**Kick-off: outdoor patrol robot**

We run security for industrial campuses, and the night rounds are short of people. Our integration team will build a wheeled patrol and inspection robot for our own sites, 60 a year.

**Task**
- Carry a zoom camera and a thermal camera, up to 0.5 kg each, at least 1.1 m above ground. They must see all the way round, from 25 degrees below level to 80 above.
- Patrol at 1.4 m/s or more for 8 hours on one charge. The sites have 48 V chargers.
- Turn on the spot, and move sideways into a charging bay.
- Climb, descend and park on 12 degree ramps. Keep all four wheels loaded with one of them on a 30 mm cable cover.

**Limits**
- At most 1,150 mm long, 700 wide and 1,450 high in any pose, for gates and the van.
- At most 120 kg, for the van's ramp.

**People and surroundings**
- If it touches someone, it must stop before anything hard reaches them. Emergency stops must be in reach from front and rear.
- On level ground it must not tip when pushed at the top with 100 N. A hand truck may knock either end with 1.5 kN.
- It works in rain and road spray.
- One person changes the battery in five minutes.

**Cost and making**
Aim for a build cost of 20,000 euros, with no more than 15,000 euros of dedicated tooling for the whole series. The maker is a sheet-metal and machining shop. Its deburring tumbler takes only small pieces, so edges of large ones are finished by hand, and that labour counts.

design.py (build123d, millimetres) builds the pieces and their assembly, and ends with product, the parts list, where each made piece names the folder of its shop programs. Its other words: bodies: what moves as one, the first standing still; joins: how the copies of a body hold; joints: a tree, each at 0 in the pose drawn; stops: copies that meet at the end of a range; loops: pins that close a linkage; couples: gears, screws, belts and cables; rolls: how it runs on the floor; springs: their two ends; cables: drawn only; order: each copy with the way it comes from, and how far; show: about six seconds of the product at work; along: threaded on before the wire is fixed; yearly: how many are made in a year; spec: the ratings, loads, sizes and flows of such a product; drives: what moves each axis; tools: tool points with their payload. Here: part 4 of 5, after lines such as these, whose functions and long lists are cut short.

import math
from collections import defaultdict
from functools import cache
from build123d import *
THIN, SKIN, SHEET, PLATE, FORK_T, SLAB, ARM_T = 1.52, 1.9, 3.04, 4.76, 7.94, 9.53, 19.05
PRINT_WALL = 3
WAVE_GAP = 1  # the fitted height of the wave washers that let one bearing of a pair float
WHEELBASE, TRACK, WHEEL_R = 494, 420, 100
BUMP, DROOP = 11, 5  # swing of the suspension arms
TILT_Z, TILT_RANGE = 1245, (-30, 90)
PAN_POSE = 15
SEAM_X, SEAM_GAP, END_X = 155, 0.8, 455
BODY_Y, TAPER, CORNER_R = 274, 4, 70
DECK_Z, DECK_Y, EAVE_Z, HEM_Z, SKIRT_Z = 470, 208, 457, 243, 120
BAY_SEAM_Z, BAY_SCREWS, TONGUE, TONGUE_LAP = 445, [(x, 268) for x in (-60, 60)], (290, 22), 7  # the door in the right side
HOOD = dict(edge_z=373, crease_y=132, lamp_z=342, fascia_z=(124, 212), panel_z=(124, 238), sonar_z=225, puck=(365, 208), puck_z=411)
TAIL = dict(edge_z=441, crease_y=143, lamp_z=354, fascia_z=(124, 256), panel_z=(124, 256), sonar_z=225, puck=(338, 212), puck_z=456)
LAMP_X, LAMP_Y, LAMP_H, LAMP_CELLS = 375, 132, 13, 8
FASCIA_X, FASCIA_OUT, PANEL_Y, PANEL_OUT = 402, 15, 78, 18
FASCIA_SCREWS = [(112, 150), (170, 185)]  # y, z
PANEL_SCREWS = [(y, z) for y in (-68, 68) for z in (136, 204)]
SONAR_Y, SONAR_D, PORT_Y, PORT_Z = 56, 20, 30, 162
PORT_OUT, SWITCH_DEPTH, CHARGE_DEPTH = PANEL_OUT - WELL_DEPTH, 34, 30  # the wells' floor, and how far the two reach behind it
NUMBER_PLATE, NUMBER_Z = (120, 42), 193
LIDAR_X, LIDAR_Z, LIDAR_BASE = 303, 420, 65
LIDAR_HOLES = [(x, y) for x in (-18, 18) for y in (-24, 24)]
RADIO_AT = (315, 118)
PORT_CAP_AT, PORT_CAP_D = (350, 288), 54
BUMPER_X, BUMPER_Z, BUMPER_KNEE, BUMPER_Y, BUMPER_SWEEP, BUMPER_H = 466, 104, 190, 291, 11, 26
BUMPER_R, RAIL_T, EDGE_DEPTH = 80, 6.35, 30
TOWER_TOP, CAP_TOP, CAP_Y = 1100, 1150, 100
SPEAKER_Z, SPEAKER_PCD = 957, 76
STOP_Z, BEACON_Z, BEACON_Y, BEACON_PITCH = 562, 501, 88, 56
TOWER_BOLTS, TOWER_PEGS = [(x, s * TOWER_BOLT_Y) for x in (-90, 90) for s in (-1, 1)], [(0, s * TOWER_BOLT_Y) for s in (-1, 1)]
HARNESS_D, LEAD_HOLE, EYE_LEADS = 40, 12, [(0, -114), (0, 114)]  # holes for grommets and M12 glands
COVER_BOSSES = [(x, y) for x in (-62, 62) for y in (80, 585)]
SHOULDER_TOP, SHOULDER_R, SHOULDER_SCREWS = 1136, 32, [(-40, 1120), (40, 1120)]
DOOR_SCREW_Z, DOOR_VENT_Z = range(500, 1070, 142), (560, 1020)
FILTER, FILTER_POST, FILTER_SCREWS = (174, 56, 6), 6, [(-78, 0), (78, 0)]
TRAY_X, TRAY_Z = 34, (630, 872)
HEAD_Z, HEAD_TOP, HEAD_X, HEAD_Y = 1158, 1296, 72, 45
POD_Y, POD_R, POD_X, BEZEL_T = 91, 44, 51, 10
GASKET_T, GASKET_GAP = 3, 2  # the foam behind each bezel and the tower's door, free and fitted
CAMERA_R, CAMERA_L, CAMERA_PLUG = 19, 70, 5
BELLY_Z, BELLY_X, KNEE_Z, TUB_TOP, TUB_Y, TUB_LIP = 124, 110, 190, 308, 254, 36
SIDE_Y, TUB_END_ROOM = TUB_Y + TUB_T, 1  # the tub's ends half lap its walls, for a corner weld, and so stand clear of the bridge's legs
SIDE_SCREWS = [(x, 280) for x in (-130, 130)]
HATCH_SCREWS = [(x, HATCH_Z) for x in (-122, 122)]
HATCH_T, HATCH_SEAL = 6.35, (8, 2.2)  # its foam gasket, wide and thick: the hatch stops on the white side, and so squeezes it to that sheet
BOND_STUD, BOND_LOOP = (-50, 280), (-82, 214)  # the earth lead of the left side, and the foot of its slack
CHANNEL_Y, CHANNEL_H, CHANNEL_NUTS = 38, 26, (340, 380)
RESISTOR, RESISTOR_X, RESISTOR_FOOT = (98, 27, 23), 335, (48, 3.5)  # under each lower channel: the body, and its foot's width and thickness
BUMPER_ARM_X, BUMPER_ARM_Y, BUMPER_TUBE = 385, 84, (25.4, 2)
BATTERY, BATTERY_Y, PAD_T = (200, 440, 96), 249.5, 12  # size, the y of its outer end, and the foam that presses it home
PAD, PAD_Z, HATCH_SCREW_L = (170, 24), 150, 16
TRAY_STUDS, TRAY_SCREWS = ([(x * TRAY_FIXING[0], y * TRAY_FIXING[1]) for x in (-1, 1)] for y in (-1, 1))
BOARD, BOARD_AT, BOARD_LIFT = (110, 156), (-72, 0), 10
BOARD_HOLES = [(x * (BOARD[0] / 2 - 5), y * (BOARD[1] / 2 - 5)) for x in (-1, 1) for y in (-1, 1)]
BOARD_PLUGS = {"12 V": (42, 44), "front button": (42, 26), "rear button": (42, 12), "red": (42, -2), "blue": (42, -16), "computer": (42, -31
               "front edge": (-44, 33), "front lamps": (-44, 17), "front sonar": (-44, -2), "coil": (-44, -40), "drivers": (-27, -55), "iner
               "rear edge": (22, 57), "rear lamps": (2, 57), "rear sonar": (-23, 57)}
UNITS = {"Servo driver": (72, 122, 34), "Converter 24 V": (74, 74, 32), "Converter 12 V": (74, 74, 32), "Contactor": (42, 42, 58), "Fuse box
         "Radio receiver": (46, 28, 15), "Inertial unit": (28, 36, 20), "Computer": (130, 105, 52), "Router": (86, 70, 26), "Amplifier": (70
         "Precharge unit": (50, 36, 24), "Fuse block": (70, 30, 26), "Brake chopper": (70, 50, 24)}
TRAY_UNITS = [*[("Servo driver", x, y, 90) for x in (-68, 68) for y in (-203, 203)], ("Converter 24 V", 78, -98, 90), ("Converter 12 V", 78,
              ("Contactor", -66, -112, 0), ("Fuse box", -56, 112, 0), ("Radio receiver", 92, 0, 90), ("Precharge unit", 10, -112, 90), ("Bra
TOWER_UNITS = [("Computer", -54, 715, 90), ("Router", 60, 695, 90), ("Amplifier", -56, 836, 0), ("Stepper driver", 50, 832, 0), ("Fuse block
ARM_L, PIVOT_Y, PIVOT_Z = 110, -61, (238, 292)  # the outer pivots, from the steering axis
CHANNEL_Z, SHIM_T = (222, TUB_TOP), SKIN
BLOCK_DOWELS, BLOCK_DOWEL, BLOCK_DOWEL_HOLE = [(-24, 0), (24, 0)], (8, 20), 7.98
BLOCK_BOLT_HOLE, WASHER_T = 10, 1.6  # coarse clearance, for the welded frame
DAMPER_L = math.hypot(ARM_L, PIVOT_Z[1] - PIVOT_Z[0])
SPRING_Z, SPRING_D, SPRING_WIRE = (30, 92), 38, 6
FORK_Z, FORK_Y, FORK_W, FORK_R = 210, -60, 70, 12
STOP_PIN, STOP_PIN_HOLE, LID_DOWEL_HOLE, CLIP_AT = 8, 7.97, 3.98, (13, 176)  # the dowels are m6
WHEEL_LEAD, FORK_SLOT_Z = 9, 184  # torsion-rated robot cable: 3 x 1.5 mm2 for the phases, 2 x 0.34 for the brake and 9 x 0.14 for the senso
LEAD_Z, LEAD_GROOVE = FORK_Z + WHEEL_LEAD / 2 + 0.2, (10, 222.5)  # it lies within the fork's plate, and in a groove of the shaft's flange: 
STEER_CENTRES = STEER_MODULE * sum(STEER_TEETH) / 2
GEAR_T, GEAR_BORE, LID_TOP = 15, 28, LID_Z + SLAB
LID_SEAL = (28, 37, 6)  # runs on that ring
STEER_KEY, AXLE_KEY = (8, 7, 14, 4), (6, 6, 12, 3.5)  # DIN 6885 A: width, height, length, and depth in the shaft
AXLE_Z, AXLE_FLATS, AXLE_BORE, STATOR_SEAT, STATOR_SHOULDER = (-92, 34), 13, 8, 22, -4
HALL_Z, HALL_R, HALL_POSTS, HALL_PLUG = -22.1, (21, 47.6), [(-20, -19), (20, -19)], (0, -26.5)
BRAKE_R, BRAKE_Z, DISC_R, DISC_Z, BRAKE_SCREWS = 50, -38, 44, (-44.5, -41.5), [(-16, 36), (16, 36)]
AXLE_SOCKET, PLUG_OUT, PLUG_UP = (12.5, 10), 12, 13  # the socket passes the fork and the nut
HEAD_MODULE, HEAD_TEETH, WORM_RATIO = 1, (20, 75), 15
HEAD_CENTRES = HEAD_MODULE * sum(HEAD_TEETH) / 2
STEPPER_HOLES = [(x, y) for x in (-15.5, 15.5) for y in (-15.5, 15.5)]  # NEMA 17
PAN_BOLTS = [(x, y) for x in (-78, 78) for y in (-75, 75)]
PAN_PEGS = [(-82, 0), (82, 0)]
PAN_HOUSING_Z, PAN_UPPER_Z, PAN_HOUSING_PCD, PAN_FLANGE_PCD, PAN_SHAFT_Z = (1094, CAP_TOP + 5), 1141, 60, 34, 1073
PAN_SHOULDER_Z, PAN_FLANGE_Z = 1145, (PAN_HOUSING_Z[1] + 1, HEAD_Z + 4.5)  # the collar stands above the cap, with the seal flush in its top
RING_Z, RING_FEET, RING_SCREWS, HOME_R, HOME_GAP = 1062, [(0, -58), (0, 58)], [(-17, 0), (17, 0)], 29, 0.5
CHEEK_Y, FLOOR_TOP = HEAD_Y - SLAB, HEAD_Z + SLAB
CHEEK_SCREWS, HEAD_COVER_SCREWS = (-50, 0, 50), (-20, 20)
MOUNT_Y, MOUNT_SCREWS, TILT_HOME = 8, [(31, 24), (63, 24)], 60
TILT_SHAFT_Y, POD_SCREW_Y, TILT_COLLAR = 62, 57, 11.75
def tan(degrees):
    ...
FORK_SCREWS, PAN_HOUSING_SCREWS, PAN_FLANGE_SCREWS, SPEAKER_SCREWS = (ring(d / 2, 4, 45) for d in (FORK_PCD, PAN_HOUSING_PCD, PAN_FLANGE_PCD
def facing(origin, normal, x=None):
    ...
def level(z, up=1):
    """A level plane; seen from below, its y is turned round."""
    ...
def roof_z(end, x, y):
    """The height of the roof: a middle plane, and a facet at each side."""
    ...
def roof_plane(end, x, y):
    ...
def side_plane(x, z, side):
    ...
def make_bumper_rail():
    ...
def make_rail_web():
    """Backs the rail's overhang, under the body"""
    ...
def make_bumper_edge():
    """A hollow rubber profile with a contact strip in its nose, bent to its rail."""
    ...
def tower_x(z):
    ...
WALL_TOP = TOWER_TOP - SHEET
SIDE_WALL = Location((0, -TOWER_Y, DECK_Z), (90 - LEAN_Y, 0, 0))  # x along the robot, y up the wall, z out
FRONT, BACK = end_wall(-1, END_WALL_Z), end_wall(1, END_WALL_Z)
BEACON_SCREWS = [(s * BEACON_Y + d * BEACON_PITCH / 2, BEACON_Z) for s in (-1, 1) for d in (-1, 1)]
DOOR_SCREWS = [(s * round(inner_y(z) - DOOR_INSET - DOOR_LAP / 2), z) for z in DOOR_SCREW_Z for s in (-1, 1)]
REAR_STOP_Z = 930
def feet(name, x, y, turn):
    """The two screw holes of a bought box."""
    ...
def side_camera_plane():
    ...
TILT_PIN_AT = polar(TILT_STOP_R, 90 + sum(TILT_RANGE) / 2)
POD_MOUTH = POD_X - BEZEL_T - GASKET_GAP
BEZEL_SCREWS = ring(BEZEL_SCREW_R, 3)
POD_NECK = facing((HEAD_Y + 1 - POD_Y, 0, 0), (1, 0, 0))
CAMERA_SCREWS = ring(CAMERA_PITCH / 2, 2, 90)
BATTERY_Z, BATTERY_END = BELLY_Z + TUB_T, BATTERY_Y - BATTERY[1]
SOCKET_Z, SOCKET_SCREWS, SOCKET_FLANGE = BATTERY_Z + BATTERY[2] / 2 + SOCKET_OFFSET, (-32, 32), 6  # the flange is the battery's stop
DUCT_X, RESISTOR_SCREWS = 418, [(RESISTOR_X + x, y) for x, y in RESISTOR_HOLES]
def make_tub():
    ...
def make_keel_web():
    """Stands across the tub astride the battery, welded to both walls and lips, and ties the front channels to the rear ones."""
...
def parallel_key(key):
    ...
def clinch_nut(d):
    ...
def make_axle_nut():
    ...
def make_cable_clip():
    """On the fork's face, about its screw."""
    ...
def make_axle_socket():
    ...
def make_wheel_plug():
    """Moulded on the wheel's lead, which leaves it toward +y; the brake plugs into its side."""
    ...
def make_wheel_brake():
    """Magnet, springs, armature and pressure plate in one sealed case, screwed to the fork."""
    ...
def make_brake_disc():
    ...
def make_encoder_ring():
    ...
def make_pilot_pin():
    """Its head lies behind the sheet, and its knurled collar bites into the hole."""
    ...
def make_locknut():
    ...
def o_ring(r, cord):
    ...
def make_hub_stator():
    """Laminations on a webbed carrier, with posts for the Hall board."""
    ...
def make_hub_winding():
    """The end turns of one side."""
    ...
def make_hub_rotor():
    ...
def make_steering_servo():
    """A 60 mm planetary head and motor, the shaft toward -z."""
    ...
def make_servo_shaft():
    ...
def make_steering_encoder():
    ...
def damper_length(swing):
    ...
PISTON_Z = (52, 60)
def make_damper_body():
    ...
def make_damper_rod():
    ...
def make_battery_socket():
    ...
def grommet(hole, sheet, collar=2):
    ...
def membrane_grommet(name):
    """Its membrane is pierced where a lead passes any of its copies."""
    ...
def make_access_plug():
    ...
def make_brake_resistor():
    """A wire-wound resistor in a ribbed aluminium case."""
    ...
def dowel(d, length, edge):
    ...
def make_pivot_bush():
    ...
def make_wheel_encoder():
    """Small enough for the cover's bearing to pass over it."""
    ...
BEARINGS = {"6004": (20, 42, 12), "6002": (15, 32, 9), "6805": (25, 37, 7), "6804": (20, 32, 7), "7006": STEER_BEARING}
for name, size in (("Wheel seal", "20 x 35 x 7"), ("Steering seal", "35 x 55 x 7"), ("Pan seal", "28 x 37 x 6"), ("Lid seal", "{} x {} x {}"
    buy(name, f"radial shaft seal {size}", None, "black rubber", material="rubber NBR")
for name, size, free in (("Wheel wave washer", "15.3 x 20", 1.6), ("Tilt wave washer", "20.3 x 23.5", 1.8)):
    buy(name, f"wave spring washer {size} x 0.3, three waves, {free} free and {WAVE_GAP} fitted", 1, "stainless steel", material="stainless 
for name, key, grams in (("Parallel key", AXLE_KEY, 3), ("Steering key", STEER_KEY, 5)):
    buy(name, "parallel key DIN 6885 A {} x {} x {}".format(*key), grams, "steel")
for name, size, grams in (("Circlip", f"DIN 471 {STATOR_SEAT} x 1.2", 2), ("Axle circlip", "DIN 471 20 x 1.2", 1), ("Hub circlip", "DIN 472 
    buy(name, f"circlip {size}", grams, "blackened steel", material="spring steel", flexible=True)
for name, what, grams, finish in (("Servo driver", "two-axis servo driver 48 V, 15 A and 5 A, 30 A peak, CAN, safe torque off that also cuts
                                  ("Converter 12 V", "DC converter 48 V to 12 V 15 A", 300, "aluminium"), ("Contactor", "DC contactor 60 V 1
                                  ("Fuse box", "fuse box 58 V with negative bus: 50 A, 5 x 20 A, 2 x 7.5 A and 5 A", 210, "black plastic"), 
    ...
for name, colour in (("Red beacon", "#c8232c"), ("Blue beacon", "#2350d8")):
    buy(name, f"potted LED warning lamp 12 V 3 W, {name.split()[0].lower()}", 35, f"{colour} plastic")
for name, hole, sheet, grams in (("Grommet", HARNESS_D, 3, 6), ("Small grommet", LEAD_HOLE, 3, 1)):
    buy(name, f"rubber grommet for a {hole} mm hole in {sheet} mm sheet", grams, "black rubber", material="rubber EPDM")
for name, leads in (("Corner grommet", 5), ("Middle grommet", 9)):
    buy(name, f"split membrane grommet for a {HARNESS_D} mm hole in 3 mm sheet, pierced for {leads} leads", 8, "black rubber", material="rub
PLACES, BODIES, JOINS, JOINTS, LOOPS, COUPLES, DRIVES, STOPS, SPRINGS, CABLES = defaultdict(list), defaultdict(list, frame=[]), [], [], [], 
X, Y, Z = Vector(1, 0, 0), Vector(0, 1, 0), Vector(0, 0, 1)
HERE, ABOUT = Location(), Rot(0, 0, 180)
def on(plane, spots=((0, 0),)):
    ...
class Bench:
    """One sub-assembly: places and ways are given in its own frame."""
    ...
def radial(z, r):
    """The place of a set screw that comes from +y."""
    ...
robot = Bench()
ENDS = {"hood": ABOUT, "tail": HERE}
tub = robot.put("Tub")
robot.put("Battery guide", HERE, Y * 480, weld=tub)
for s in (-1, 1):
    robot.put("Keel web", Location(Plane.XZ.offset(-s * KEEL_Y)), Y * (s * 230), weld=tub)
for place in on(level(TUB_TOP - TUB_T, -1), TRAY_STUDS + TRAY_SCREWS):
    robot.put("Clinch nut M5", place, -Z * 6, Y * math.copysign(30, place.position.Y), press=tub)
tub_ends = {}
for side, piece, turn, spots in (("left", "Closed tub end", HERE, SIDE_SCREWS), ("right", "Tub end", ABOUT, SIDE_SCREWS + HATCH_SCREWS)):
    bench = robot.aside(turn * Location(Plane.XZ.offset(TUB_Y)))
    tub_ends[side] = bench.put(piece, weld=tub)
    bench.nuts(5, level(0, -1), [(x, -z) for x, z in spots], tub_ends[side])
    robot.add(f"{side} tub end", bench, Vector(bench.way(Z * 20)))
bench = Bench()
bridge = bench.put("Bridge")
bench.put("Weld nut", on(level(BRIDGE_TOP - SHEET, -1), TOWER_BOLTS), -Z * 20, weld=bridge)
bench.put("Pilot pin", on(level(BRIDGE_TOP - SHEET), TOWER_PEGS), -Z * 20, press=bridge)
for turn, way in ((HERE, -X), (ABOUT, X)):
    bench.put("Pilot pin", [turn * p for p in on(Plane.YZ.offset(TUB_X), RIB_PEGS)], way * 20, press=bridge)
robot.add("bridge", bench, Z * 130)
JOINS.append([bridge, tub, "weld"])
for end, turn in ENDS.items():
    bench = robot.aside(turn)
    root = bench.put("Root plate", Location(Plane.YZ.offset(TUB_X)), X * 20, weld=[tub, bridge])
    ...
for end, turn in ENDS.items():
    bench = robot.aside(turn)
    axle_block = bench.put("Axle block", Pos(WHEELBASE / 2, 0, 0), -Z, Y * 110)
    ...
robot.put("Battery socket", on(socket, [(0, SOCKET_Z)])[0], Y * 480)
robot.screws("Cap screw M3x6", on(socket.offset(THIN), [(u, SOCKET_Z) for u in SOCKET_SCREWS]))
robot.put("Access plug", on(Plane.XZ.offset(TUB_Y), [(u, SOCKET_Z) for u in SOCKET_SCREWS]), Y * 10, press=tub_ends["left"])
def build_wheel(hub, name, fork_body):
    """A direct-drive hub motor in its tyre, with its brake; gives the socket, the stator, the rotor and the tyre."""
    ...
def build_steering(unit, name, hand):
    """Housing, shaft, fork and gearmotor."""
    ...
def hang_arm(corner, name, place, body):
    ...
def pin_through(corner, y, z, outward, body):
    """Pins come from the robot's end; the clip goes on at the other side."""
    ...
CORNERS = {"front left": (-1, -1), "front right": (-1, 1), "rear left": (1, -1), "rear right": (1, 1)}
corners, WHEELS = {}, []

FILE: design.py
for name, (sx, sy) in CORNERS.items():
    corner = corners[name] = robot.aside(Pos(sx * WHEELBASE / 2, sy * TRACK / 2, 0) * (HERE if sy > 0 else ABOUT))
    hand, inner_y_, (low, high) = -sx * sy, PIVOT_Y - ARM_L, PIVOT_Z
    lower, upper, carrier, rod, tube, fork, wheel = (f"{name} {part}" for part in ("lower arm", "upper arm", "carrier", "damper rod", "damper body", "fork", "wheel"))
    hang_arm(corner, lower, Pos(0, inner_y_, low), lower)
    pin_through(corner, inner_y_, low, -hand, "frame")
    strut = corner.aside(Location(Plane((0, PIVOT_Y, low), X, (0, -ARM_L, high - low))), tube)
    damper = [strut.copy("Damper body"), strut.copy("Damper rod", body=rod), strut.copy("Coil spring", Pos(0, 0, SPRING_Z[0]))]
    corner.step(damper, Y * 150)
    hang_arm(corner, upper, Pos(0, PIVOT_Y, high) * ABOUT, upper)
    pin_through(corner, inner_y_, high, -hand, "frame")

    unit = corner.aside(body=carrier)
    build_steering(unit, name, hand)
    hub = corner.aside(Location(Plane((0, 0, WHEEL_R), X, Y)), wheel)
    socket, stator, rotor, tyre = build_wheel(hub, name, fork)
    unit.add(wheel, hub, Y * 130)
    unit.put("Axle washer", Location(facing((0, FORK_Y - FORK_T, WHEEL_R), (0, -1, 0))), -Y * 30, body=fork)
    unit.put("Axle nut", Location(facing((0, FORK_Y - FORK_T - 3, WHEEL_R), (0, -1, 0))), -Y * 30, body=fork)
    unit.screws("Button screw M5x16", on(Plane.XZ.offset(FORK_T - FORK_Y), [(x, WHEEL_R + z) for x, z in BRAKE_SCREWS]), fork)
    unit.put("Wheel plug", Location(facing((0, AXLE_Z[0], WHEEL_R), (0, -1, 0))), -Y * 12, body=fork, press=socket)
    clip = on(Plane.XZ.offset(FORK_T - FORK_Y), [CLIP_AT])[0]
    unit.put("Cable clip", clip, -Y * 12, body=fork)
    unit.screws("Button screw M4x8", [clip * Pos(0, 0, 1)], fork)
    corner.add(f"{name} corner", unit, Y * 130)
    for z in PIVOT_Z:
        pin_through(corner, PIVOT_Y, z, -hand, carrier)
    robot.steps += corner.steps

    corner.hinge(f"{name} suspension", "frame", lower, (0, inner_y_, low), X, (-DROOP, BUMP), holds_by="load")  # the ground moves it against the spring; it droops into a hollow
    corner.hinge(f"{name} lower pivot", lower, carrier, (0, PIVOT_Y, low), X)
    corner.hinge(f"{name} upper pivot", "frame", upper, (0, inner_y_, high), X)
    corner.hinge(f"{name} damper eye", "frame", rod, (0, inner_y_, high), X)
    strut.hinge(f"{name} damper", rod, tube, (0, 0, PISTON_Z[0]), Z, (round(DAMPER_L - damper_length(-DROOP), 2), round(DAMPER_L - damper_length(BUMP), 2)), "slide")
    LOOPS += [{"between": [body, carrier], "at": corner.point(0, PIVOT_Y, z), "axis": corner.way(X)} for body, z in ((upper, high), (tube, low))]
    STOPS += [{"joint": f"{name} suspension", "at": at, "between": damper[:2]} for at in (-DROOP, BUMP)]
    SPRINGS.append({"copy": damper[2], "from": [tube, strut.point(0, 0, SPRING_Z[0])], "to": [rod, strut.point(0, 0, SPRING_Z[1])]})
    corner.hinge(wheel, fork, wheel, (0, 0, WHEEL_R), Y * -sy)
    DRIVES.append({"joint": wheel, "by": [stator, rotor], "rated": 9, "peak": 25, "speed": 920, "brake": True})
    WHEELS.append([wheel, tyre])

# ---- Electronics, lidar and white sides
bench = robot.aside(Pos(0, 0, TUB_TOP))
tray = bench.put("Electronics tray")
posts = [(BOARD_AT[0] + x, BOARD_AT[1] + y) for x, y in BOARD_HOLES]
bench.put("Board standoff", on(level(0), posts), -Z * 15, press=tray)
bench.nuts(4, level(0, -1), [(x, -y) for unit in TRAY_UNITS for x, y in feet(*unit)], tray)
bench.put("Chassis board", Pos(*BOARD_AT, BOARD_LIFT), Z * 15)
bench.screws("Cap screw M3x8", on(level(BOARD_LIFT + 1.6), posts))
for name, x, y, turn in TRAY_UNITS:
    bench.box(name, Pos(x, y, SHEET) * Rot(0, 0, turn), Z * 70)
robot.put("Tray stud", on(level(TUB_TOP), TRAY_STUDS), Z * 12)
robot.add("electronics", bench, Y * 560)
robot.screws("Button screw M5x8", on(level(TUB_TOP + SHEET), TRAY_SCREWS))
robot.box("Inertial unit", Pos(sum(CHANNEL_NUTS) / 2, 0, TUB_TOP + SHEET), Z * 40)
bench = robot.aside(ABOUT)
bench.put("Lidar bracket")
bench.unit("Lidar", "Lidar dome", Pos(LIDAR_X, 0, LIDAR_Z), "frame", Z * 10)
bench.screws("Cap screw M3x8", on(level(LIDAR_Z - SHEET, -1), [(LIDAR_X + x, y) for x, y in LIDAR_HOLES]))
robot.add("lidar", bench, Z * 40)
robot.screws("Cap screw M4x10", on(level(TUB_TOP + 2 * SHEET), [(-x, 0) for x in CHANNEL_NUTS]))
for piece, turn in (("Left side", HERE), ("Right side", ABOUT)):
    bench = robot.aside(turn * Location(Plane.XZ.offset(SIDE_Y)))
    panel = bench.aside()
    side = panel.put(piece)
    if piece == "Right side":
        panel.put("Door standoff", on(level(0), BAY_SCREWS), -Z * 20, press=side)
    else:
        panel.put("Earth stud", Pos(*BOND_STUD), -Z * 12, press=side)
        panel.put("Earth nut", Pos(*BOND_STUD, THIN), Z * 12)
    bench.add(piece.lower(), panel, Z * 20)
    bench.screws("Button screw M5x8", on(level(THIN), SIDE_SCREWS))
    robot.steps += bench.steps
robot.put("Hatch gasket", ABOUT * Location(Plane.XZ.offset(SIDE_Y)), Y * 10, glue=tub_ends["right"])


# ---- Body
def panel_fitting(bench, piece, place, wall):
    out = (place * Pos(Z)).position - place.position
    bench.put(piece, place, out * 45)
    bench.put("Panel nut", place * Pos(0, 0, -wall - 5), out * -45)


for end, turn in ENDS.items():
    sizes, title = (HOOD, "Hood") if end == "hood" else (TAIL, "Tail")
    shell = robot.aside(turn)  # TIG welded, ground flush and painted
    wall = shell.put(f"{title} skirt")
    shell.put("Seam rib", Location(Plane.YZ.offset(SEAM_X)), -X * 20, weld=wall)
    lid = shell.put(f"{title} roof", HERE, Z * 20, weld=wall)
    for s in (-1, 1):
        shell.put("Corner lamp", Pos(0, 0, sizes["lamp_z"]) * Rot(0 if s > 0 else 180, 0, 0), Vector(-12, -12 * s, 0), -X * 330, glue=wall)
        shell.put(f"{title} fascia {'left' if (s > 0) == (end == 'hood') else 'right'}", HERE, X * 80)
    shell.screws("Plastics screw", on(Plane.YZ.offset(END_X - SKIN).reverse(), [(s * y, -z) for y, z in FASCIA_SCREWS for s in (-1, 1)]))
    pad = shell.put(f"{title} antenna pad", HERE, Z * 30, glue=lid)
    shell.put("Positioning antenna", Pos(*sizes["puck"], sizes["puck_z"]), Z * 20, glue=pad)
    if end == "hood":
        shell.put("Lidar pad", HERE, Z * 40, glue=lid)
    else:
        deck, port = roof_plane(TAIL, *RADIO_AT), side_plane(*PORT_CAP_AT, -1)
        shell.put("Radio antenna", Location(deck), deck.z_dir * 20, glue=lid)
        shell.put("Blanking plug", Location(port), port.z_dir * 10, glue=wall)
    bench = robot.aside(turn)
    bench.add(end, shell, Z * 380)
    face = Plane.YZ.offset(END_X)
    box = bench.aside(Location(face))
    panel = box.put("Nose panel" if end == "hood" else "Service panel")
    box.put("Ultrasonic sensor", on(level(PANEL_OUT), [(s * SONAR_Y, sizes["sonar_z"]) for s in (-1, 1)]), Z * 20, glue=panel)
    if end == "hood":
        box.put("Number plate", Pos(0, NUMBER_Z, PANEL_OUT), Z * 10, glue=panel)
    else:
        for piece, s in (("Main switch", -1), ("Charge socket", 1)):
            panel_fitting(box, piece, Pos(s * PORT_Y, PORT_Z, PORT_OUT), PRINT_WALL)
    bench.add(f"{end} panel", box, X * 60)
    bench.screws("Cap screw M4x10", on(face.offset(5), PANEL_SCREWS))  # with these out, hood or tail lifts off its pegs
    robot.steps += bench.steps
bench = Bench()  # TIG welded, ground flush and painted
deck = bench.put("Middle shell")
for turn, way in ((HERE, X), (ABOUT, -X)):
    bench.put("Seam lip", turn * Location(Plane.YZ.offset(SEAM_X - SEAM_GAP - SKIN)), way * 20, weld=deck)
robot.add("middle shell", bench, Z * 26, -Y * 14, Z * 220)
robot.put("Deck grommet", Pos(0, 0, DECK_Z), Z * 15, snap=bridge)
bench = Bench()
bench.put("Door tongue", on(Plane.XZ.offset(SKIN - BODY_Y), [(0, BAY_SEAM_Z + TONGUE_LAP - TONGUE[1] / 2)])[0], -Y * 10, weld=bench.put("Bay door"))
robot.add("bay door", bench, -Z * (TONGUE_LAP + 1), Y * 30)
robot.screws("Button screw M5x8", on(facing((0, BODY_Y, 0), (0, 1, 0)), [(x, -z) for x, z in BAY_SCREWS]))

# ---- Battery: its hatch comes off before the bay door will
robot.put("Battery", Pos(0, BATTERY_Y, BATTERY_Z), Y * 470)
bench = robot.aside(ABOUT * Location(Plane.XZ.offset(SIDE_Y + THIN)))
bench.put("Hatch pad", Pos(0, PAD_Z, -PAD_T), -Z * 10, glue=bench.put("Battery hatch"))
robot.add("hatch", bench, Y * 25)
robot.put("Hatch screw", [ABOUT * p for p in on(Plane.XZ.offset(SIDE_Y + THIN + HATCH_T), HATCH_SCREWS)], Y * 20)

# ---- Tower: TIG welded, then powder coated
tower = Bench()
base = tower.put("Tower base", Pos(0, 0, DECK_Z))
walls = [tower.put("Tower wall", turn * SIDE_WALL, Y * (s * 20), weld=base) for turn, s in ((HERE, -1), (ABOUT, 1))]
bench = Bench()
liner = bench.put("Recess liner", weld=walls)
bench.nuts(4, FRONT.offset(-SKIN).reverse(), [(x, -z) for x, z in BEACON_SCREWS], liner)
tower.add("recess liner", bench, -X * 160)
hood_of_recess = tower.put("Tower chin", HERE, -X * 140, weld=liner)
front = tower.put("Tower face", Location(FRONT), -X * 20, weld=[hood_of_recess, *walls])
shelf = Plane.YZ.offset(TRAY_X)
for piece, plane, nuts_z, spots, out in (("Tower tray", shelf, 0, [spot for unit in TOWER_UNITS for spot in feet(*unit)], 100), ("Door frame", BACK, -SHEET, DOOR_SCREWS, 20)):
    bench = tower.aside(Location(plane))
    bench.nuts(4, level(nuts_z, -1), [(x, -z) for x, z in spots], bench.put(piece, weld=walls))
    tower.add(piece.lower(), bench, X * out)
bench = Bench()
tower_top = bench.put("Tower top", Pos(0, 0, WALL_TOP), weld=[*walls, front, "Door frame-1"])  # tight all round
bench.nuts(6, level(WALL_TOP, -1), PAN_BOLTS, tower_top)
bench.put("Pilot pin", on(level(WALL_TOP), PAN_PEGS), -Z * 20, press=tower_top)
tower.add("tower top", bench, Z * 20)
curbs = []
for side, turn in (("left", HERE), ("right", ABOUT)):
    bench = tower.aside(turn)
    curbs.append(bench.put("Roof curb", weld=[tower_top, *curbs]))
    bench.nuts(4, facing((0, 2 * SKIN - CAP_Y, 0), (0, 1, 0)), [(x, -z) for x, z in SHOULDER_SCREWS], curbs[-1])
    tower.add(f"{side} curb", bench, Z * 40)
tower.put("Cable gland", on(level(TOWER_TOP), EYE_LEADS), Z * 15)
for x, y in EYE_LEADS:
    tower.put("Gland nut", Pos(x, y, WALL_TOP - 4), -Z * 15, -Y * y, Z * 70)
bench = tower.aside(Location(FRONT))
bench.put("Speaker grille", Pos(0, SPEAKER_Z), Z * 20)
bench.put("Speaker", Pos(0, SPEAKER_Z, -SKIN) * Rot(180, 0, 0), -Z * 230)
bench.screws("Plastics screw", on(level(-SKIN - 3, -1), [(x, y - SPEAKER_Z) for x, y in SPEAKER_SCREWS]))
panel_fitting(bench, "Stop button", Pos(0, STOP_Z), SKIN)
for piece, s in (("Red beacon", -1), ("Blue beacon", 1)):
    bench.put(piece, Pos(s * BEACON_Y, BEACON_Z), Z * 15)
bench.screws("Cap screw M4x10", on(level(6), BEACON_SCREWS))
tower.steps += bench.steps
robot.add("tower", tower, Z * 30)
robot.screws("Cap screw M8x20", on(level(DECK_Z + PLATE), TOWER_BOLTS))  # butyl tape rings each bolt and peg under the base
for name, y, z, turn in TOWER_UNITS:
    robot.box(name, Location(shelf) * Pos(y, z, SHEET) * Rot(0, 0, turn), X * 110)

# ---- Pan drive
HEAD_RATIO = HEAD_TEETH[1] / HEAD_TEETH[0]
PAN, FLIP = Rot(0, 0, PAN_POSE), Rot(0, 180, 0)
PAN_SENSOR_Z, TILT_SENSOR_Y = PAN_HOUSING_Z[0] - HEAD_GEAR_FACE[1] - HOME_GAP - 10, TILT_GEAR_Y + HEAD_GEAR_FACE[0] - HOME_GAP - 10  # their middles


def worm_drive(bench, motor, seat, body, fixing, out):
    """A stepper behind its plate, and the pinion on its flat."""
    reach = (seat.position - motor.position).length
    parts = bench.unit("Worm stepper", "Worm shaft", motor, body, out * -35, moving_place=seat * Pos(0, 0, -reach) * FLIP)
    bench.screws(fixing, [motor * p for p in on(level(-SHEET, -1), STEPPER_HOLES)])
    pinion = bench.put("Head pinion", seat, out * 25, body=body)
    bench.screws("Set screw M4x5", [seat * p for p in radial(PINION_SCREW_Z, 8.5)], body)
    return parts, pinion


def geared(bench, name, parent, at, axis, span, pinion_at, motor, pair, speed):
    bench.hinge(name, parent, name, at, axis, span)
    bench.hinge(f"{name} pinion", parent, f"{name} pinion", pinion_at, axis)
    COUPLES.append({"follows": f"{name} pinion", "drive": name, "ratio": -HEAD_RATIO, "between": pair})
    DRIVES.append({"joint": name, "by": motor, "rated": 3, "peak": 3.5, "speed": speed, "brake": True})  # the self-locking worm holds it, there is no brake of its own


head = Bench()
plate = head.put("Pan plate")
head.nuts(4, level(PAN_PLATE_TOP), RING_FEET, plate)
head.put("Small grommet", Pos(*PAN_LEAD_HOLE, PAN_PLATE_TOP), Z * 10, snap=plate)
phase = 180 / HEAD_TEETH[0] - (PAN_POSE + 180 / HEAD_TEETH[1]) * HEAD_RATIO
pan_motor, pan_pinion = worm_drive(head, Pos(HEAD_CENTRES, 0, PAN_PLATE_TOP) * ABOUT, Pos(HEAD_CENTRES, 0, PAN_HOUSING_Z[0] - 0.5) * Rot(0, 0, phase) * FLIP, "pan pinion", "Countersunk screw M3x8", -Z)
bench = Bench()
housing = bench.put("Pan housing")
inner = [bench.bearing("6805", Pos(0, 0, z), housing, "pan", move) for z, move in ((PAN_HOUSING_Z[0], -Z * 12), (PAN_UPPER_Z, Z * 20))]
bench.put("Pan seal", Pos(0, 0, PAN_HOUSING_Z[1]) * FLIP, Z * 10, press=housing)
head.add("pan bearings", bench, -Z * 80)
head.screws("Cap screw M4x8", on(level(PAN_PLATE_TOP), PAN_HOUSING_SCREWS))
head.put("Pan washer", Pos(0, 0, PAN_SHOULDER_Z), Z * 15, glue=housing)
head.put("Pan shaft", PAN, Z * 90, body="pan", press=inner)
seat = PAN * Pos(0, 0, PAN_HOUSING_Z[0]) * FLIP
pan_gear = head.put("Head gear", seat, -Z * 30, body="pan")
head.screws("Set screw M5x6", [seat * p for p in radial(GEAR_SCREW_Z, FLAT_R + 6)], "pan")
bench = Bench()
bench.put("Ring bracket")
bench.unit("Slip ring", "Slip ring rotor", Pos(0, 0, RING_Z), "pan", -Z * 30, moving_place=PAN * Pos(0, 0, RING_Z))
bench.screws("Button screw M3x6", on(level(RING_Z - 2.5, -1), RING_SCREWS))
bench.put("Home sensor", Pos(0, HOME_R, PAN_SENSOR_Z), -Z * 20)
bench.put("Sensor nut", Pos(0, HOME_R, RING_Z - 2), -Z * 10)
head.add("slip ring", bench, -Z * 45)
head.screws("Cap screw M4x10", on(level(TOWER_TOP - SHEET, -1), RING_FEET))
geared(head, "pan", "frame", (0, 0, HEAD_Z), Z, None, (HEAD_CENTRES, 0, TOWER_TOP), pan_motor, [pan_pinion, pan_gear], 60)
robot.add("pan drive", head, Z * 110)
robot.screws("Cap screw M6x12", on(level(PAN_PLATE_TOP), PAN_BOLTS))
robot.put("Tower cap", HERE, Z * 90)

# ---- Head and tilt drive
box = robot.aside(PAN, "pan")
TILT = Location(Plane((0, 0, TILT_Z), X, Y))
box.put("Head floor", Pos(0, 0, HEAD_Z), Z * 30)
box.screws("Cap screw M4x10", on(level(FLOOR_TOP), PAN_FLANGE_SCREWS))
bench = box.aside()
bench.put("Tilt mount")
tilt_motor, tilt_pinion = worm_drive(bench, Location(Plane((HEAD_CENTRES, MOUNT_Y, TILT_Z), -X, -Y)), TILT * Pos(HEAD_CENTRES, 0, TILT_GEAR_Y + 0.5) * Rot(0, 0, 180 / HEAD_TEETH[0]), "tilt pinion", "Cap screw M3x8", Y)
bench.put("Home sensor", Location(facing((TILT_HOME_AT[0], TILT_SENSOR_Y, TILT_HOME_AT[1]), (0, 1, 0))), Y * 20)
bench.put("Sensor nut", Location(facing((TILT_HOME_AT[0], MOUNT_Y + SHEET, TILT_HOME_AT[1]), (0, 1, 0))), Y * 20)
box.add("tilt motor", bench, Z * 20)
box.screws("Cap screw M4x12", on(level(FLOOR_TOP + SHEET), MOUNT_SCREWS))
inner = []
for s in (-1, 1):
    outer_face = Plane((0, s * HEAD_Y, TILT_Z), X * s, Y * -s)
    bench = box.aside(Location(outer_face))
    cheek = bench.put("Head cheek")
    inner.append(bench.bearing("6804", Pos(0, 0, SLAB - 7), cheek, "tilt", Z * 12))
    bench.put("Head seal", HERE, Y * 140, glue=cheek)
    box.add(f"cheek {'left' if s < 0 else 'right'}", bench, Y * (s * 40))
    box.screws("Countersunk screw M3x16", on(outer_face.reverse(), [(x, TILT_Z - HEAD_Z - SLAB / 2) for x in CHEEK_SCREWS]))
    if s < 0:
        bench = box.aside(TILT, "tilt")
        tilt_shaft = bench.put("Tilt shaft")
        tilt_gear = bench.put("Head gear", Pos(0, 0, TILT_GEAR_Y), Z * 55)
        bench.screws("Set screw M5x6", radial(TILT_GEAR_Y + GEAR_SCREW_Z, FLAT_R + 6))
        bench.put("Tilt stop pin", Pos(*TILT_PIN_AT, CHEEK_Y - 10), Z * 20, press=tilt_gear)
        bench.put("Tilt wave washer", Pos(0, 0, -CHEEK_Y), -Z * 30)
        box.add("tilt shaft", bench, Y * 110)
JOINS.append([inner[1], tilt_shaft, "press"])  # the other ring slides, behind the wave washer
box.put("Head cover", HERE, Z * 145)
for s in (-1, 1):
    box.screws("Button screw M3x6", on(facing((s * HEAD_X, 0, HEAD_Z + SLAB / 2), (s, 0, 0)), [(y, 0) for y in HEAD_COVER_SCREWS]))
robot.steps += box.steps
TOOLS = []
for s, camera, window in ((-1, "Zoom camera", "Window"), (1, "Thermal camera", "Thermal window")):
    pod = box.aside(Location(Plane((0, s * POD_Y, TILT_Z), Y * s, X)), "tilt")
    bench = pod.aside()
    shell = bench.put("Camera pod")
    bench.put("V-ring", Location(POD_NECK), -X * 10, press=shell)
    pod.add(f"{camera.lower()} pod", bench, X * 30)
    pod.screws("Cap screw M4x10", [Pos(POD_SCREW_Y - POD_Y, 0, 16)])
    pod.put("Bezel gasket", Pos(0, 0, POD_MOUTH), Z * 10)
    bench = pod.aside(Pos(0, 0, POD_X - BEZEL_T))
    bench.put(window, Pos(0, 0, BEZEL_T - 4), Z * 10, glue=bench.put("Lens bezel"))
    bench.put(camera, HERE, -Z * 12)
    bench.screws("Cap screw M3x8", on(level(-3, -1), CAMERA_SCREWS))
    pod.add(camera.lower(), bench, Z * 80)
    pod.screws("Plastics screw", on(level(POD_X - BEZEL_T + 4), BEZEL_SCREWS))
    TOOLS.append({"on": shell, "at": pod.point(0, 0, POD_X), "payload_kg": 0.5})  # it carries no load but its camera: this is room for a heavier one
    robot.steps += pod.steps
geared(box, "tilt", "pan", (0, 0, TILT_Z), -Y, TILT_RANGE, (HEAD_CENTRES, 0, TILT_Z), tilt_motor, [tilt_pinion, tilt_gear], 40)

for turn in (HERE, ABOUT):
    bench = robot.aside(turn)
    eye = side_camera_plane()
    bench.put("Side camera", Location(eye), eye.z_dir * 15, glue=bench.put("Shoulder", HERE, -Y * 60))
    bench.screws("Cap screw M4x12", on(Plane.XZ.offset(CAP_Y + 4), SHOULDER_SCREWS))
    robot.steps += bench.steps

# ---- Tower covers and door
for side, turn, wall in zip(("left", "right"), (HERE, ABOUT), walls):  # each cover is pushed on: its four pegs snap into grommets
    bench = robot.aside(turn * SIDE_WALL)
    eyes = bench.put("Small grommet", on(level(0), COVER_BOSSES), Z * 10, snap=wall)
    cover = bench.aside()
    pegs = cover.put("Cover boss", on(level(0), COVER_BOSSES), -Z * 35, glue=cover.put("Tower cover"))
    JOINS.extend([peg, eye, "snap"] for peg, eye in zip(pegs, eyes))
    bench.add(f"{side} cover", cover, Z * 30)
    robot.steps += bench.steps
bench = robot.aside(Location(BACK))
bench.put("Door gasket", HERE, Z * 10, glue="Door frame-1")
door = bench.aside(Pos(0, 0, GASKET_GAP))
leaf = door.put("Tower door")
door.put("Vent cowl", [Pos(0, z, SKIN) for z in DOOR_VENT_Z], Z * 10, weld=leaf)
for z in DOOR_VENT_Z:
    inside = door.aside(Pos(0, z, 0) * FLIP)
    inside.put("Filter standoff", on(level(-SKIN), FILTER_SCREWS), -Z * 10, press=leaf)
    inside.put("Filter mat", HERE, Z * 10)
    inside.put("Filter guard", Pos(0, 0, FILTER_POST - SKIN), Z * 10)
    inside.screws("Button screw M4x6", on(level(FILTER_POST), FILTER_SCREWS))
    door.steps += inside.steps
panel_fitting(door, "Stop button", Pos(0, REAR_STOP_Z, SKIN), SKIN)
bench.add("door", door, Z * 50)
bench.screws("Button screw M4x10", on(level(GASKET_GAP + SKIN), DOOR_SCREWS))
robot.steps += bench.steps

# ======== Cables
# 48 V, battery, 35 Ah and 60 A peak: socket > 50 A fuse > main switch > fuse box; the minus returns by the fuse box's bus. The charge socket has 7.5 A of its own, ahead of the switch.
# 48 V switched, contactor > four 20 A fuses: one two-axis driver a corner > hub motor with Hall board and encoder, wheel brake, steering servo, steering encoder.
#     The precharge unit lies across the contactor and in its coil's lead: it fills the drivers through 10 ohm, 5.5 A at most, and then lets the contactor close.
#     A fifth 20 A fuse on the drivers' side > brake chopper > two resistors of 6.8 ohm. When the battery takes no charge it holds the bus at 56 V: 920 W at most, 300 W for long.
# 24 V switched, 5 A, converter behind the contactor and a 5 A fuse > fuse block, 3 A > stepper driver > pan motor and sensor, and by the slip ring tilt motor and sensor.
# 12 V, 15 A, converter behind a 7.5 A fuse, live after a stop; its two leads are 1.5 mm2:
#     fuse block > computer (5 A); amplifier (4 A) > speaker; router (4 A) > lidar, side cameras and, by the slip ring, pod cameras, at 1 A a port;
#     chassis board (3 A) > lamps, sonars, receiver, inertial unit. The roof antenna has one coax to the router and one to the receiver.
# Stop circuit, 12 V: the contacts of four relays lie in series with the contactor's coil, and the drivers' safe torque off hangs behind the third. A mirror contact shows a welded contactor and bars a restart.
#     Buttons, two channels, a relay each: the board reads both and has the motors brake at once; after half a second the relays drop, all ten drives lose their supply, and the springs close the wheel brakes.
#     Edges, two channels, a self-holding relay each, read back: they drop at once and without the processor, take off the torque, close the brakes, and stay out until the board rearms them.
#     The board reads each contact of each edge. To back off, a relay bridges the pressed edge alone, for 5 s at most. Its coil is fed through the other edge, which so stays live; a bridge that sticks reads as a pressed edge.
# CAN: computer > chassis board > the four drivers, the four sonars and the inertial unit. The worms hold pan and tilt. Nothing has a fan.
# A cable is drawn as one round lead, with all its cores and both poles; only the battery, the main switch, the contactor and the phases inside a hub have single cores
def lead(bench, d, *route, finish="black rubber", bend=3.3):
    """A cable through corners, bent at so many diameters; a name in the route gives the body that carries it from there on."""
    body, corners = bench.body, []
    for item in route:
        if isinstance(item, str):
            body = item
        else:
            corners.append((body, Vector(item)))
    ways = [(b - a).normalized() for (_, a), (_, b) in zip(corners, corners[1:])]
    stops = [(*corners[0], ways[0])]
    for (body, at), a, b in zip(corners[1:], ways, ways[1:]):
        run = bend * d * tan(a.get_angle(b) / 2)
        stops += [(body, at - a * run, a), (body, at + b * run, b)] if run > 0.5 else [(body, at, b)]
    stops.append((*corners[-1], ways[-1]))
    stops = [s for k, s in enumerate(stops) if k in (0, len(stops) - 1) or (s[1] - stops[k - 1][1]).length > 1]
    CABLES.append({"d": d, "finish": finish, "through": [[body, bench.point(*at), bench.way(way)] for body, at, way in stops]})


def plug(name, z):
    """The rise of a lead from its socket on the chassis board."""
    x, y = BOARD_AT[0] + BOARD_PLUGS[name][0], BOARD_AT[1] + BOARD_PLUGS[name][1]
    return (x, y, TUB_TOP + BOARD_LIFT + 1.6), (x, y, z)


RED, ORANGE, BLUE, YELLOW = "red rubber", "orange rubber", "blue rubber", "yellow rubber"
for name, (sx, sy) in CORNERS.items():
    corner, h, fork, carrier = corners[name], -sx * sy, f"{name} fork", f"{name} carrier"
    plug_y, clip_y, mouth = AXLE_Z[0] - PLUG_OUT, FORK_Y - FORK_T - WHEEL_LEAD / 2 - 1.1, AXLE_Z[0] + 6
    lead(corner, WHEEL_LEAD, fork, (0, plug_y, WHEEL_R + PLUG_UP), (0, plug_y, 125), (0, clip_y, 157), (0, clip_y, LEAD_Z), (0, 2, LEAD_Z), (0, 2, SHAFT_TOP),
         carrier, (0, 2, 362), "frame", (0, -120, 391), (h * 129, -120, 391), (h * 129, -32, 391), (h * 129, -32, 345), bend=3.05)
    lead(corner, 3, fork, (40, FORK_Y, WHEEL_R), (40, plug_y, WHEEL_R), (PLUG_UP, plug_y, WHEEL_R))
    for x, z in ((-0.9, -2.3), (-2.5, 0), (-0.9, 2.3)):
        lead(corner, 2.3, fork, (-24, -11.5, WHEEL_R + z), (x, -11.5, WHEEL_R + z), (x, mouth, WHEEL_R + z), finish=YELLOW)
    lead(corner, 3.5, fork, (-24, -8, WHEEL_R), (1.9, -8, WHEEL_R), (1.9, mouth, WHEEL_R))
    lead(corner, 2, fork, (0, AXLE_Z[1] - 5, WHEEL_R), (0, -8, WHEEL_R), (-8, -9, WHEEL_R), (-24, -5, WHEEL_R - 3))
    lead(corner, 2, fork, (0, HALL_Z + 1.6, WHEEL_R - HALL_PLUG[1]), (0, -9, WHEEL_R - HALL_PLUG[1]), (-14, -8, WHEEL_R + 14), (-25, -8, WHEEL_R + 7))
    lead(corner, 5, carrier, (h * STEER_CENTRES, -40, LID_TOP + 66), (h * STEER_CENTRES, -54, LID_TOP + 66), "frame", (h * 36, -120, 402), (h * 139, -120, 402), (h * 139, -10, 402), (h * 139, -10, 345), finish=ORANGE)
    lead(corner, 3, carrier, (h * -27, 0, LID_TOP + 5), (h * -45, 0, LID_TOP + 5), (h * -45, -45, 335), "frame", (h * -30, -120, 382), (h * 110, -120, 382), (h * 110, 12, 382), (h * 132, 12, 382), (h * 132, 12, 345))

# Power
for x, down, colour in ((-4.5, -36, RED), (4.5, -20, "black rubber")):
    lead(robot, 8, (x, BATTERY_END - SOCKET_FLANGE - 8, SOCKET_Z), (x, -245, SOCKET_Z), (x, -245, 375), (x, 20, 375), (down, 112, 375), (down, 112, 343), finish=colour)
SWITCH_X, CHARGE_X, PORT_TURN_X = END_X + PORT_OUT - SWITCH_DEPTH, END_X + PORT_OUT - CHARGE_DEPTH, 395
lead(robot, 6, (-46, 132, 343), (-46, 132, 394), (95, 6, 394), (DUCT_X - 5, 6, 394), (DUCT_X - 5, 6, 186), (PORT_TURN_X, -25, PORT_Z - 4), (SWITCH_X, -25, PORT_Z - 4), finish=RED)
lead(robot, 6, (-56, 114, 343), (-56, 114, 394), (70, -6, 394), (DUCT_X - 10, -6, 394), (DUCT_X - 10, -6, 204), (PORT_TURN_X, -35, PORT_Z + 4), (SWITCH_X, -35, PORT_Z + 4), finish=RED)
lead(robot, 5, (-24, 132, 343), (-24, 132, 385), (115, 12, 385), (DUCT_X + 3, 12, 385), (DUCT_X + 3, 12, 196), (PORT_TURN_X, PORT_Y, PORT_Z), (CHARGE_X, PORT_Y, PORT_Z), finish=RED)
for x, to in ((-92, -78), (-78, -58)):
    lead(robot, 6, (x, 92, 343), (x, 92, 400), (to, -104, 400), (to, -104, 369), finish=RED)
for start, z, end in (((-80, 132), 372, (-80, 180)), ((-64, 132), 372, (44, 195)), ((-62, 92), 418, (-80, -180)), ((-46, 92), 424, (44, -195))):
    lead(robot, 7, (*start, 343), (*start, z), (*end, z), (*end, 345), finish=RED)
lead(robot, 5, (-11, 98, 330), (41, 98, 330), finish=RED)
lead(robot, 5, (-30, 92, 343), (-30, 92, 366), (58, -72, 366), (58, -72, 343), finish=RED)
lead(robot, 5, (10, -126, 335), (10, -126, 355), (-45, -126, 355), finish=RED)
lead(robot, 6, *plug("12 V", 345), (5, 78, 345), (22, 78, 330), (41, 78, 330), finish=RED)
CHOPPER_TOP, RESISTOR_Z = TUB_TOP + SHEET + UNITS["Brake chopper"][2], CHANNEL_Z[0] - SHEET - RESISTOR[2] / 2
lead(robot, 5, (-20, 104, 343), (-20, 104, 364), (20, 24, 364), (20, 24, CHOPPER_TOP), finish=RED)
for turn, start in ((HERE, [(52, 4, CHOPPER_TOP), (52, 4, 377), (110, 11, 377)]), (ABOUT, [(-20, 9, CHOPPER_TOP), (-20, 9, 354), (70, 9, 354), (110, 11, 377)])):
    lead(robot.aside(turn), 5, *start, (180, 11, 377), (255, 33, 379), (340, 33, 379), (DUCT_X - 11, 5, 379), (DUCT_X - 11, 5, RESISTOR_Z), (RESISTOR_X + RESISTOR[0] / 2, 5, RESISTOR_Z), finish=ORANGE)
# The earth lead from the frame, under a screw of the left side, to that panel's stud; its slack hangs below the skirt
skin = -SIDE_Y - THIN - 1.7
lead(robot, 3, (SIDE_SCREWS[0][0] + 1, skin, SIDE_SCREWS[0][1] - 4.5), (BOND_LOOP[0] - 30, skin, BOND_LOOP[1] + 22), (BOND_LOOP[0] - 12, skin, BOND_LOOP[1]), (BOND_LOOP[0] + 12, skin, BOND_LOOP[1]),
     (BOND_STUD[0], skin, BOND_LOOP[1] + 24), (BOND_STUD[0], skin, BOND_STUD[1] - 3.5), bend=8)

# Chassis board
lead(robot, 4, *plug("coil", 345), (-110, -100, 345), (-87, -100, 345))
lead(robot, 3, *plug("receiver", 346), (92, -12, 346), (92, -12, 326))
lead(robot, 3, *plug("inertial", 358), (-20, -64, 358), (60, -36, 358), (130, -13, 386), (300, -13, 386), (360, -10, 362), (360, -10, 331))
lead(robot, 4, *plug("drivers", 360), (-99, -186, 360), (-99, -186, 345), finish=BLUE)
for y in (-203, 203):
    lead(robot, 4, (-22, y, 345), (-22, y, 364), (22, y, 364), (22, y, 345), finish=BLUE)
lead(robot, 4, (122, -167, 330), (122, 167, 330), finish=BLUE)
for end, turn, sizes in (("front", ABOUT, HOOD), ("rear", HERE, TAIL)):
    bench = robot.aside(turn)

    def way_out(name, low, aside, y, z):
        """From the board through the bulkhead's middle grommet."""
        rise = [tuple((turn * Pos(*p)).position) for p in plug(f"{end} {name}", z if end == "front" else low)]
        return [*rise, *[(40, aside, low), (100, y, low)] * (end == "rear"), (136, y, z), (180, y, z)]

    lead(bench, 3, *way_out("edge", 352, 34, -3, 373), (260, -26, 373), (DUCT_X + 6, -26, 373), (DUCT_X + 8, -10, 345), (DUCT_X + 8, -10, 135), (368, -45, BUMPER_Z),
         (368, -BUMPER_ARM_Y, BUMPER_Z), (BUMPER_X + RAIL_T, -BUMPER_ARM_Y, BUMPER_Z), finish=YELLOW)
    lead(bench, 3, *way_out("sonar", 346, 28, 5, 373), (260, 26, 373), (DUCT_X + 8, 26, 373), (DUCT_X + 12, 3, 345), (DUCT_X + 12, 3, 183), (END_X + 8, 3, 186),
         (END_X + 8, SONAR_Y, 200), (END_X + 8, SONAR_Y, sizes["sonar_z"] - 8))
    lead(bench, 2, (END_X + PANEL_OUT - 10, SONAR_Y - 8, sizes["sonar_z"]), (END_X + PANEL_OUT - 10, 8 - SONAR_Y, sizes["sonar_z"]))
    back = END_X - SKIN - 7
    lead(bench, 3, *way_out("lamps", 358, 30, -10, 380), (260, -32, 380), (340, -40, 380), (400, -LAMP_Y - 20, sizes["lamp_z"]), (back, -LAMP_Y - 20, sizes["lamp_z"]))
    lead(bench, 3, (back, -LAMP_Y - 6, sizes["lamp_z"]), (434, -LAMP_Y - 6, sizes["lamp_z"] + 2), (434, LAMP_Y + 6, sizes["lamp_z"] + 2), (back, LAMP_Y + 6, sizes["lamp_z"]))

# Up the tower, through the grommet in the deck
FACE_X = TRAY_X + SHEET + UNITS["Router"][2]  # where the sockets of router and fuse block face the door
lead(robot, 4, (78, -80, 343), (78, -80, 436), (0, -11, 436), (0, -11, 560), (80, 44, 610), (80, 44, 762), (FACE_X, 44, 762), finish=RED)
lead(robot, 6, (78, 80, 343), (78, 80, 436), (0, 11, 436), (0, 11, 560), (85, 56, 600), (85, 56, 762), (FACE_X, 56, 762), finish=RED)
lead(robot, 4, *plug("computer", 440), (-6, -6, 440), (-6, -6, 572), (75, -20, 572), (75, -20, 650), finish=BLUE)
lead(robot, 4, *plug("front button", 446), (-7, 8, 446), (-7, 8, STOP_Z), (34 - tower_x(STOP_Z), 0, STOP_Z), finish=YELLOW)
lead(robot, 4, *plug("rear button", 432), (0, 0, 432), (0, 0, 585), (96, 8, 585), (90, 8, 880), (50, 8, 890), (50, 0, REAR_STOP_Z), (tower_x(REAR_STOP_Z) + GASKET_GAP - 32, 0, REAR_STOP_Z), finish=YELLOW)
for name, s in (("red", 1), ("blue", -1)):
    lead(robot, 3, *plug(name, 452), (-12, 2.5 * s, 452), (-12, 2.5 * s, BEACON_Z), (-60, s * BEACON_Y, BEACON_Z), (6 - tower_x(BEACON_Z), s * BEACON_Y, BEACON_Z))
lead(robot, 5, (32.5 - LIDAR_X, 0, LIDAR_Z + 5), (-245, 0, LIDAR_Z + 5), (-190, 6, 394), (-135, 6, 394), (-105, 5, 409), (-25, 5, 409), (6, 0, 409), (6, 0, 548), (50, 30, 548), (50, 30, 652), finish=BLUE)
lead(robot, 2.5, (-HOOD["puck"][0], -HOOD["puck"][1], HOOD["puck_z"] - 8), (-HOOD["puck"][0], -HOOD["puck"][1], 378), (-300, -80, 396), (-128, -80, 396), (-95, -75, 440), (-20, -50, 450), (7, -8, 450), (7, -8, 536), (44, 40, 536), (44, 40, 652))
lead(robot, 2.5, (*TAIL["puck"], TAIL["puck_z"] - 8), (*TAIL["puck"], 415), (280, 80, 396), (125, 80, 396), (50, 40, 448), (7, 8, 448), (7, 8, 524), (44, 80, 524), (44, 80, 652))
lead(robot, 3, (*RADIO_AT, roof_z(TAIL, *RADIO_AT) - 12), (*RADIO_AT, 412), (250, 82, 404), (125, 82, 404), (60, 20, 452), (12, 3, 452), (12, 3, 512), (57, 38, 512), (57, 38, 652))
lead(robot, 3, (RADIO_AT[0], RADIO_AT[1] - 3.5, roof_z(TAIL, *RADIO_AT) - 12), (RADIO_AT[0], RADIO_AT[1] - 3.5, 412), (250, 45, 408), (190, 1, 383), (120, 1, 383), (92, 12, 366), (92, 12, 326))

# In the tower
lead(robot, 4, (FACE_X, 32, 778), (78, 32, 778), (78, 14, 798), (78, -20, 798), (78, -20, 780), finish=RED)
lead(robot, 4, (FACE_X, 44, 778), (80, 44, 778), (80, 44, 830), (80, -40, 830), (FACE_X - 2, -40, 830), finish=RED)
lead(robot, 4, (FACE_X, 32, 762), (78, 32, 762), (78, 32, 725), (FACE_X, 32, 725), finish=RED)
lead(robot, 4, (FACE_X, 56, 778), (78, 56, 778), (78, 56, 815), (FACE_X - 2, 56, 815), finish=RED)
lead(robot, 4, (80, -1.5, 690), (80, 33, 690), (FACE_X, 33, 690), finish=BLUE)
lead(robot, 4, (78, -80, 780), (78, -80, 825), (FACE_X - 2, -80, 825))
lead(robot, 3, (72, -1.5, 745), (72, 15, 745), (72, 15, 812), (FACE_X - 2, 15, 812), finish=BLUE)
lead(robot, 4, (50, -40, 864), (50, -40, 905), (30, -15, SPEAKER_Z), (38 - tower_x(SPEAKER_Z), -15, SPEAKER_Z))
lead(robot, 4, (50, 20, 865), (50, 20, 975), (10, -45, 1000), (*PAN_LEAD_HOLE, 1030), (*PAN_LEAD_HOLE, PAN_PLATE_TOP + 21), (HEAD_CENTRES - 27, -45, PAN_PLATE_TOP + 21))
lead(robot, 2.5, (44, 32, 865), (44, 32, 1020), (0, HOME_R, 1020), (0, HOME_R, PAN_SENSOR_Z - 10))
lead(robot, 4, (50, 44, 865), (50, 44, 995), (0, 4, 1005), (0, 4, RING_Z - 26))
lead(robot, 4, (FACE_X, 70, 728), (80, 70, 728), (80, 70, 880), (72, 60, 985), (0, -4, 995), (0, -4, RING_Z - 26), finish=BLUE)
eye = side_camera_plane()
for s, hole in zip((-1, 1), EYE_LEADS):
    start = eye.origin - eye.z_dir * 8
    lead(robot, 3, (0, -s * start.Y, start.Z), (*hole, start.Z - 6), (*hole, 1070), (70, s * 90, 1060), (74, 85 + 5 * s, 1030), (78, 85 + 5 * s, 728), (FACE_X, 85 + 5 * s, 728))

# In the head, from the slip ring's rotor
ring_top = RING_Z + 20
lead(box, 3, (3, 0, ring_top), (3, 0, 1186), (5, -13, TILT_Z - 44), (HEAD_CENTRES - 27, -13, TILT_Z - 44))
lead(box, 2, (-3.5, 0, ring_top), (-3.5, 0, 1198), (-22, -20, 1204), (-22, -20, 1235), (-22, -8, TILT_HOME_AT[1]), (TILT_HOME_AT[0], -8, TILT_HOME_AT[1]), (TILT_HOME_AT[0], TILT_SENSOR_Y - 10, TILT_HOME_AT[1]))
for s in (-1, 1):
    y, beside, back = 4 * s - 8, s * (POD_Y - CAMERA_R - 2.5), POD_X - BEZEL_T - CAMERA_L - CAMERA_PLUG  # one loop in the head for the tilt, one in the pod for drawing the camera
    lead(box, 3, (0, 3 * s, ring_top), (0, 3 * s, 1190), (-40, y, 1190), (-40, y, 1214), (0, y, 1214), "tilt", (0, y, TILT_Z), (0, beside, TILT_Z), (-24, beside, TILT_Z), (-24, s * 72, TILT_Z + 24),
         (20, s * 76, TILT_Z + 26), (20, s * 100, TILT_Z + 29), (back - 11, s * 100, TILT_Z + 29), (back - 11, s * POD_Y, TILT_Z), (back, s * POD_Y, TILT_Z))


def copies(name, shape):
    return [place * shape for place in PLACES[name]]


if __name__ == "__main__":
    assembly = Compound(children=[
        *copies("Tub", make_tub()),  # Tub
        *copies("Clinch nut M5", clinch_nut(5)),  # Clinch nut M5
        *copies("Battery guide", make_battery_guide()),  # Battery guide
        *copies("Keel web", make_keel_web()),  # Keel web
        *copies("Closed tub end", make_closed_tub_end()),  # Closed tub end
        *copies("Tub end", make_tub_end()),  # Tub end
        *copies("Bridge", make_bridge()),  # Bridge
        *copies("Weld nut", hex_nut(8, 14, 6.5)),  # Weld nut
        *copies("Root plate", make_root_plate()),  # Root plate
        *copies("Channel", make_channel()),  # Channel
        *copies("Clinch nut M4", clinch_nut(4)),  # Clinch nut M4
        *copies("End plate", make_end_plate()),  # End plate
        *copies("Bumper arm", make_bumper_arm()),  # Bumper arm
        *copies("Bumper rail", make_bumper_rail()),  # Bumper rail
        *copies("Bumper strut", make_bumper_strut()),  # Bumper strut
        *copies("Rail web", make_rail_web()),  # Rail web
        *copies("Pilot pin", make_pilot_pin()),  # Pilot pin
        *copies("Axle block", make_axle_block()),  # Axle block
        *copies("Block dowel", dowel(*BLOCK_DOWEL, 0.8)),  # Block dowel
        *copies("Block shim", make_block_shim()),  # Block shim
        *copies("Block washer", sleeve(8.4, 16, 0, WASHER_T)),  # Block washer
        *copies("Cap screw M8x20", screw("ISO4762", 8, 20)),  # Cap screw M8x20
        *copies("Grommet", grommet(HARNESS_D, SHEET)),  # Grommet
        *copies("Corner grommet", membrane_grommet("Corner grommet")),  # Corner grommet
        *copies("Middle grommet", membrane_grommet("Middle grommet")),  # Middle grommet
        *copies("Bumper edge", make_bumper_edge()),  # Bumper edge

        *copies("Brake resistor", make_brake_resistor()),  # Brake resistor
        *copies("Access plug", make_access_plug()),  # Access plug
        *copies("Battery socket", make_battery_socket()),  # Battery socket
        *copies("Cap screw M3x6", screw("ISO4762", 3, 6)),  # Cap screw M3x6
        *copies("Suspension arm", make_suspension_arm()),  # Suspension arm
        *copies("Pivot bush", make_pivot_bush()),  # Pivot bush
        *copies("Pivot pin", make_pivot_pin()),  # Pivot pin
        *copies("E-clip", make_e_clip()),  # E-clip
        *copies("Damper body", make_damper_body()),  # Damper body
        *copies("Damper rod", make_damper_rod()),  # Damper rod
        *copies("Coil spring", sleeve(SPRING_D - 2 * SPRING_WIRE, SPRING_D, 0, SPRING_Z[1] - SPRING_Z[0])),  # Coil spring
        *copies("Steering housing B", make_steering_housing_b()),  # Steering housing B
        *copies("Bearing 7006 outer", bearing(BEARINGS["7006"], True)),  # Bearing 7006 outer
        *copies("Bearing 7006 inner", bearing(BEARINGS["7006"], False)),  # Bearing 7006 inner
        *copies("Steering seal", lip_seal(35, 55, 7)),  # Steering seal
        *copies("Fork", make_fork()),  # Fork
        *copies("Stop pin", dowel(STOP_PIN, 24, 0.6)),  # Stop pin
        *copies("Set screw M4x4", screw("ISO4026", 4, 4)),  # Set screw M4x4
        *copies("Steering shaft", make_steering_shaft()),  # Steering shaft
        *copies("Countersunk screw M6x16", screw("ISO10642", 6, 16)),  # Countersunk screw M6x16
        *copies("Lead guard", make_lead_guard()),  # Lead guard
        *copies("Steering key", parallel_key(STEER_KEY)),  # Steering key
        *copies("Steering gear", make_steering_gear()),  # Steering gear
        *copies("Locknut", make_locknut()),  # Locknut
        *copies("Lid dowel", dowel(4, 14, 0.4)),  # Lid dowel
        *copies("Steering lid", make_steering_lid()),  # Steering lid
        *copies("Lid gasket", make_lid_gasket()),  # Lid gasket
        *copies("Lid seal", lip_seal(*LID_SEAL)),  # Lid seal
        *copies("Steering servo", make_steering_servo()),  # Steering servo
        *copies("Servo shaft", make_servo_shaft()),  # Servo shaft
        *copies("Countersunk screw M5x16", screw("ISO10642", 5, 16)),  # Countersunk screw M5x16
        *copies("Steering pinion", make_steering_pinion()),  # Steering pinion
        *copies("Set screw M4x5", screw("ISO4026", 4, 5)),  # Set screw M4x5
        *copies("Cap screw M5x20", screw("ISO4762", 5, 20)),  # Cap screw M5x20
        *copies("Steering encoder", make_steering_encoder()),  # Steering encoder
        *copies("Encoder ring", make_encoder_ring()),  # Encoder ring
        *copies("Cap screw M3x10", screw("ISO4762", 3, 10)),  # Cap screw M3x10
        *copies("Axle", make_axle()),  # Axle
        *copies("Parallel key", parallel_key(AXLE_KEY)),  # Parallel key
        *copies("Hub stator", make_hub_stator()),  # Hub stator
        *copies("Hub winding", make_hub_winding()),  # Hub winding
        *copies("Circlip", circlip(CIRCLIP_R, 2.8, 4.2, 1.2, 3)),  # Circlip
        *copies("Axle circlip", circlip(AXLE_CLIP_R, 2.6, 4, 1.2, 3)),  # Axle circlip
        *copies("Hub circlip", circlip(BORE_CLIP_R, -4.1, -5.9, 1.75, 10)),  # Hub circlip
        *copies("Hall board", make_hall_board()),  # Hall board
        *copies("Button screw M3x8", screw("ISO7380", 3, 8)),  # Button screw M3x8
        *copies("Hub barrel", make_hub_barrel()),  # Hub barrel
        *copies("Bearing 6004 outer", bearing(BEARINGS["6004"], True)),  # Bearing 6004 outer
        *copies("Bearing 6004 inner", bearing(BEARINGS["6004"], False)),  # Bearing 6004 inner
        *copies("Wheel seal", lip_seal(20, 35, 7)),  # Wheel seal
        *copies("Hub rotor", make_hub_rotor()),  # Hub rotor
        *copies("Tyre", make_tyre()),  # Tyre
        *copies("Hub cover", make_hub_cover()),  # Hub cover
        *copies("Bearing 6002 outer", bearing(BEARINGS["6002"], True)),  # Bearing 6002 outer
        *copies("Bearing 6002 inner", bearing(BEARINGS["6002"], False)),  # Bearing 6002 inner
        *copies("Cover O-ring", o_ring(O_RING_R, 1.5)),  # Cover O-ring
        *copies("Button screw M4x12", screw("ISO7380", 4, 12)),  # Button screw M4x12
        *copies("Wheel encoder", make_wheel_encoder()),  # Wheel encoder
        *copies("Hub cap", make_hub_cap()),  # Hub cap
        *copies("Encoder magnet", dowel(6, 3, 0.2)),  # Encoder magnet
        *copies("Cap O-ring", o_ring(CAP_RING_R, 1.2)),  # Cap O-ring
        *copies("Axle washer", sleeve(17, 30, 0, 3)),  # Axle washer
        *copies("Axle nut", make_axle_nut()),  # Axle nut
        *copies("Axle socket", make_axle_socket()),  # Axle socket
        *copies("Wheel plug", make_wheel_plug()),  # Wheel plug
        *copies("Wheel brake", make_wheel_brake()),  # Wheel brake
        *copies("Brake disc", make_brake_disc()),  # Brake disc
        *copies("Button screw M5x16", screw("ISO7380", 5, 16)),  # Button screw M5x16
        *copies("Wheel wave washer", sleeve(15.3, 20, 0, WAVE_GAP)),  # Wheel wave washer
        *copies("Cable clip", make_cable_clip()),  # Cable clip
        *copies("Button screw M4x8", screw("ISO7380", 4, 8)),  # Button screw M4x8
        *copies("Steering housing A", make_steering_housing_a()),  # Steering housing A
        *copies("Electronics tray", make_electronics_tray()),  # Electronics tray
        *copies("Board standoff", sleeve(3, 4.2, 0, BOARD_LIFT)),  # Board standoff
        *copies("Chassis board", make_chassis_board()),  # Chassis board
        *copies("Cap screw M3x8", screw("ISO4762", 3, 8)),  # Cap screw M3x8
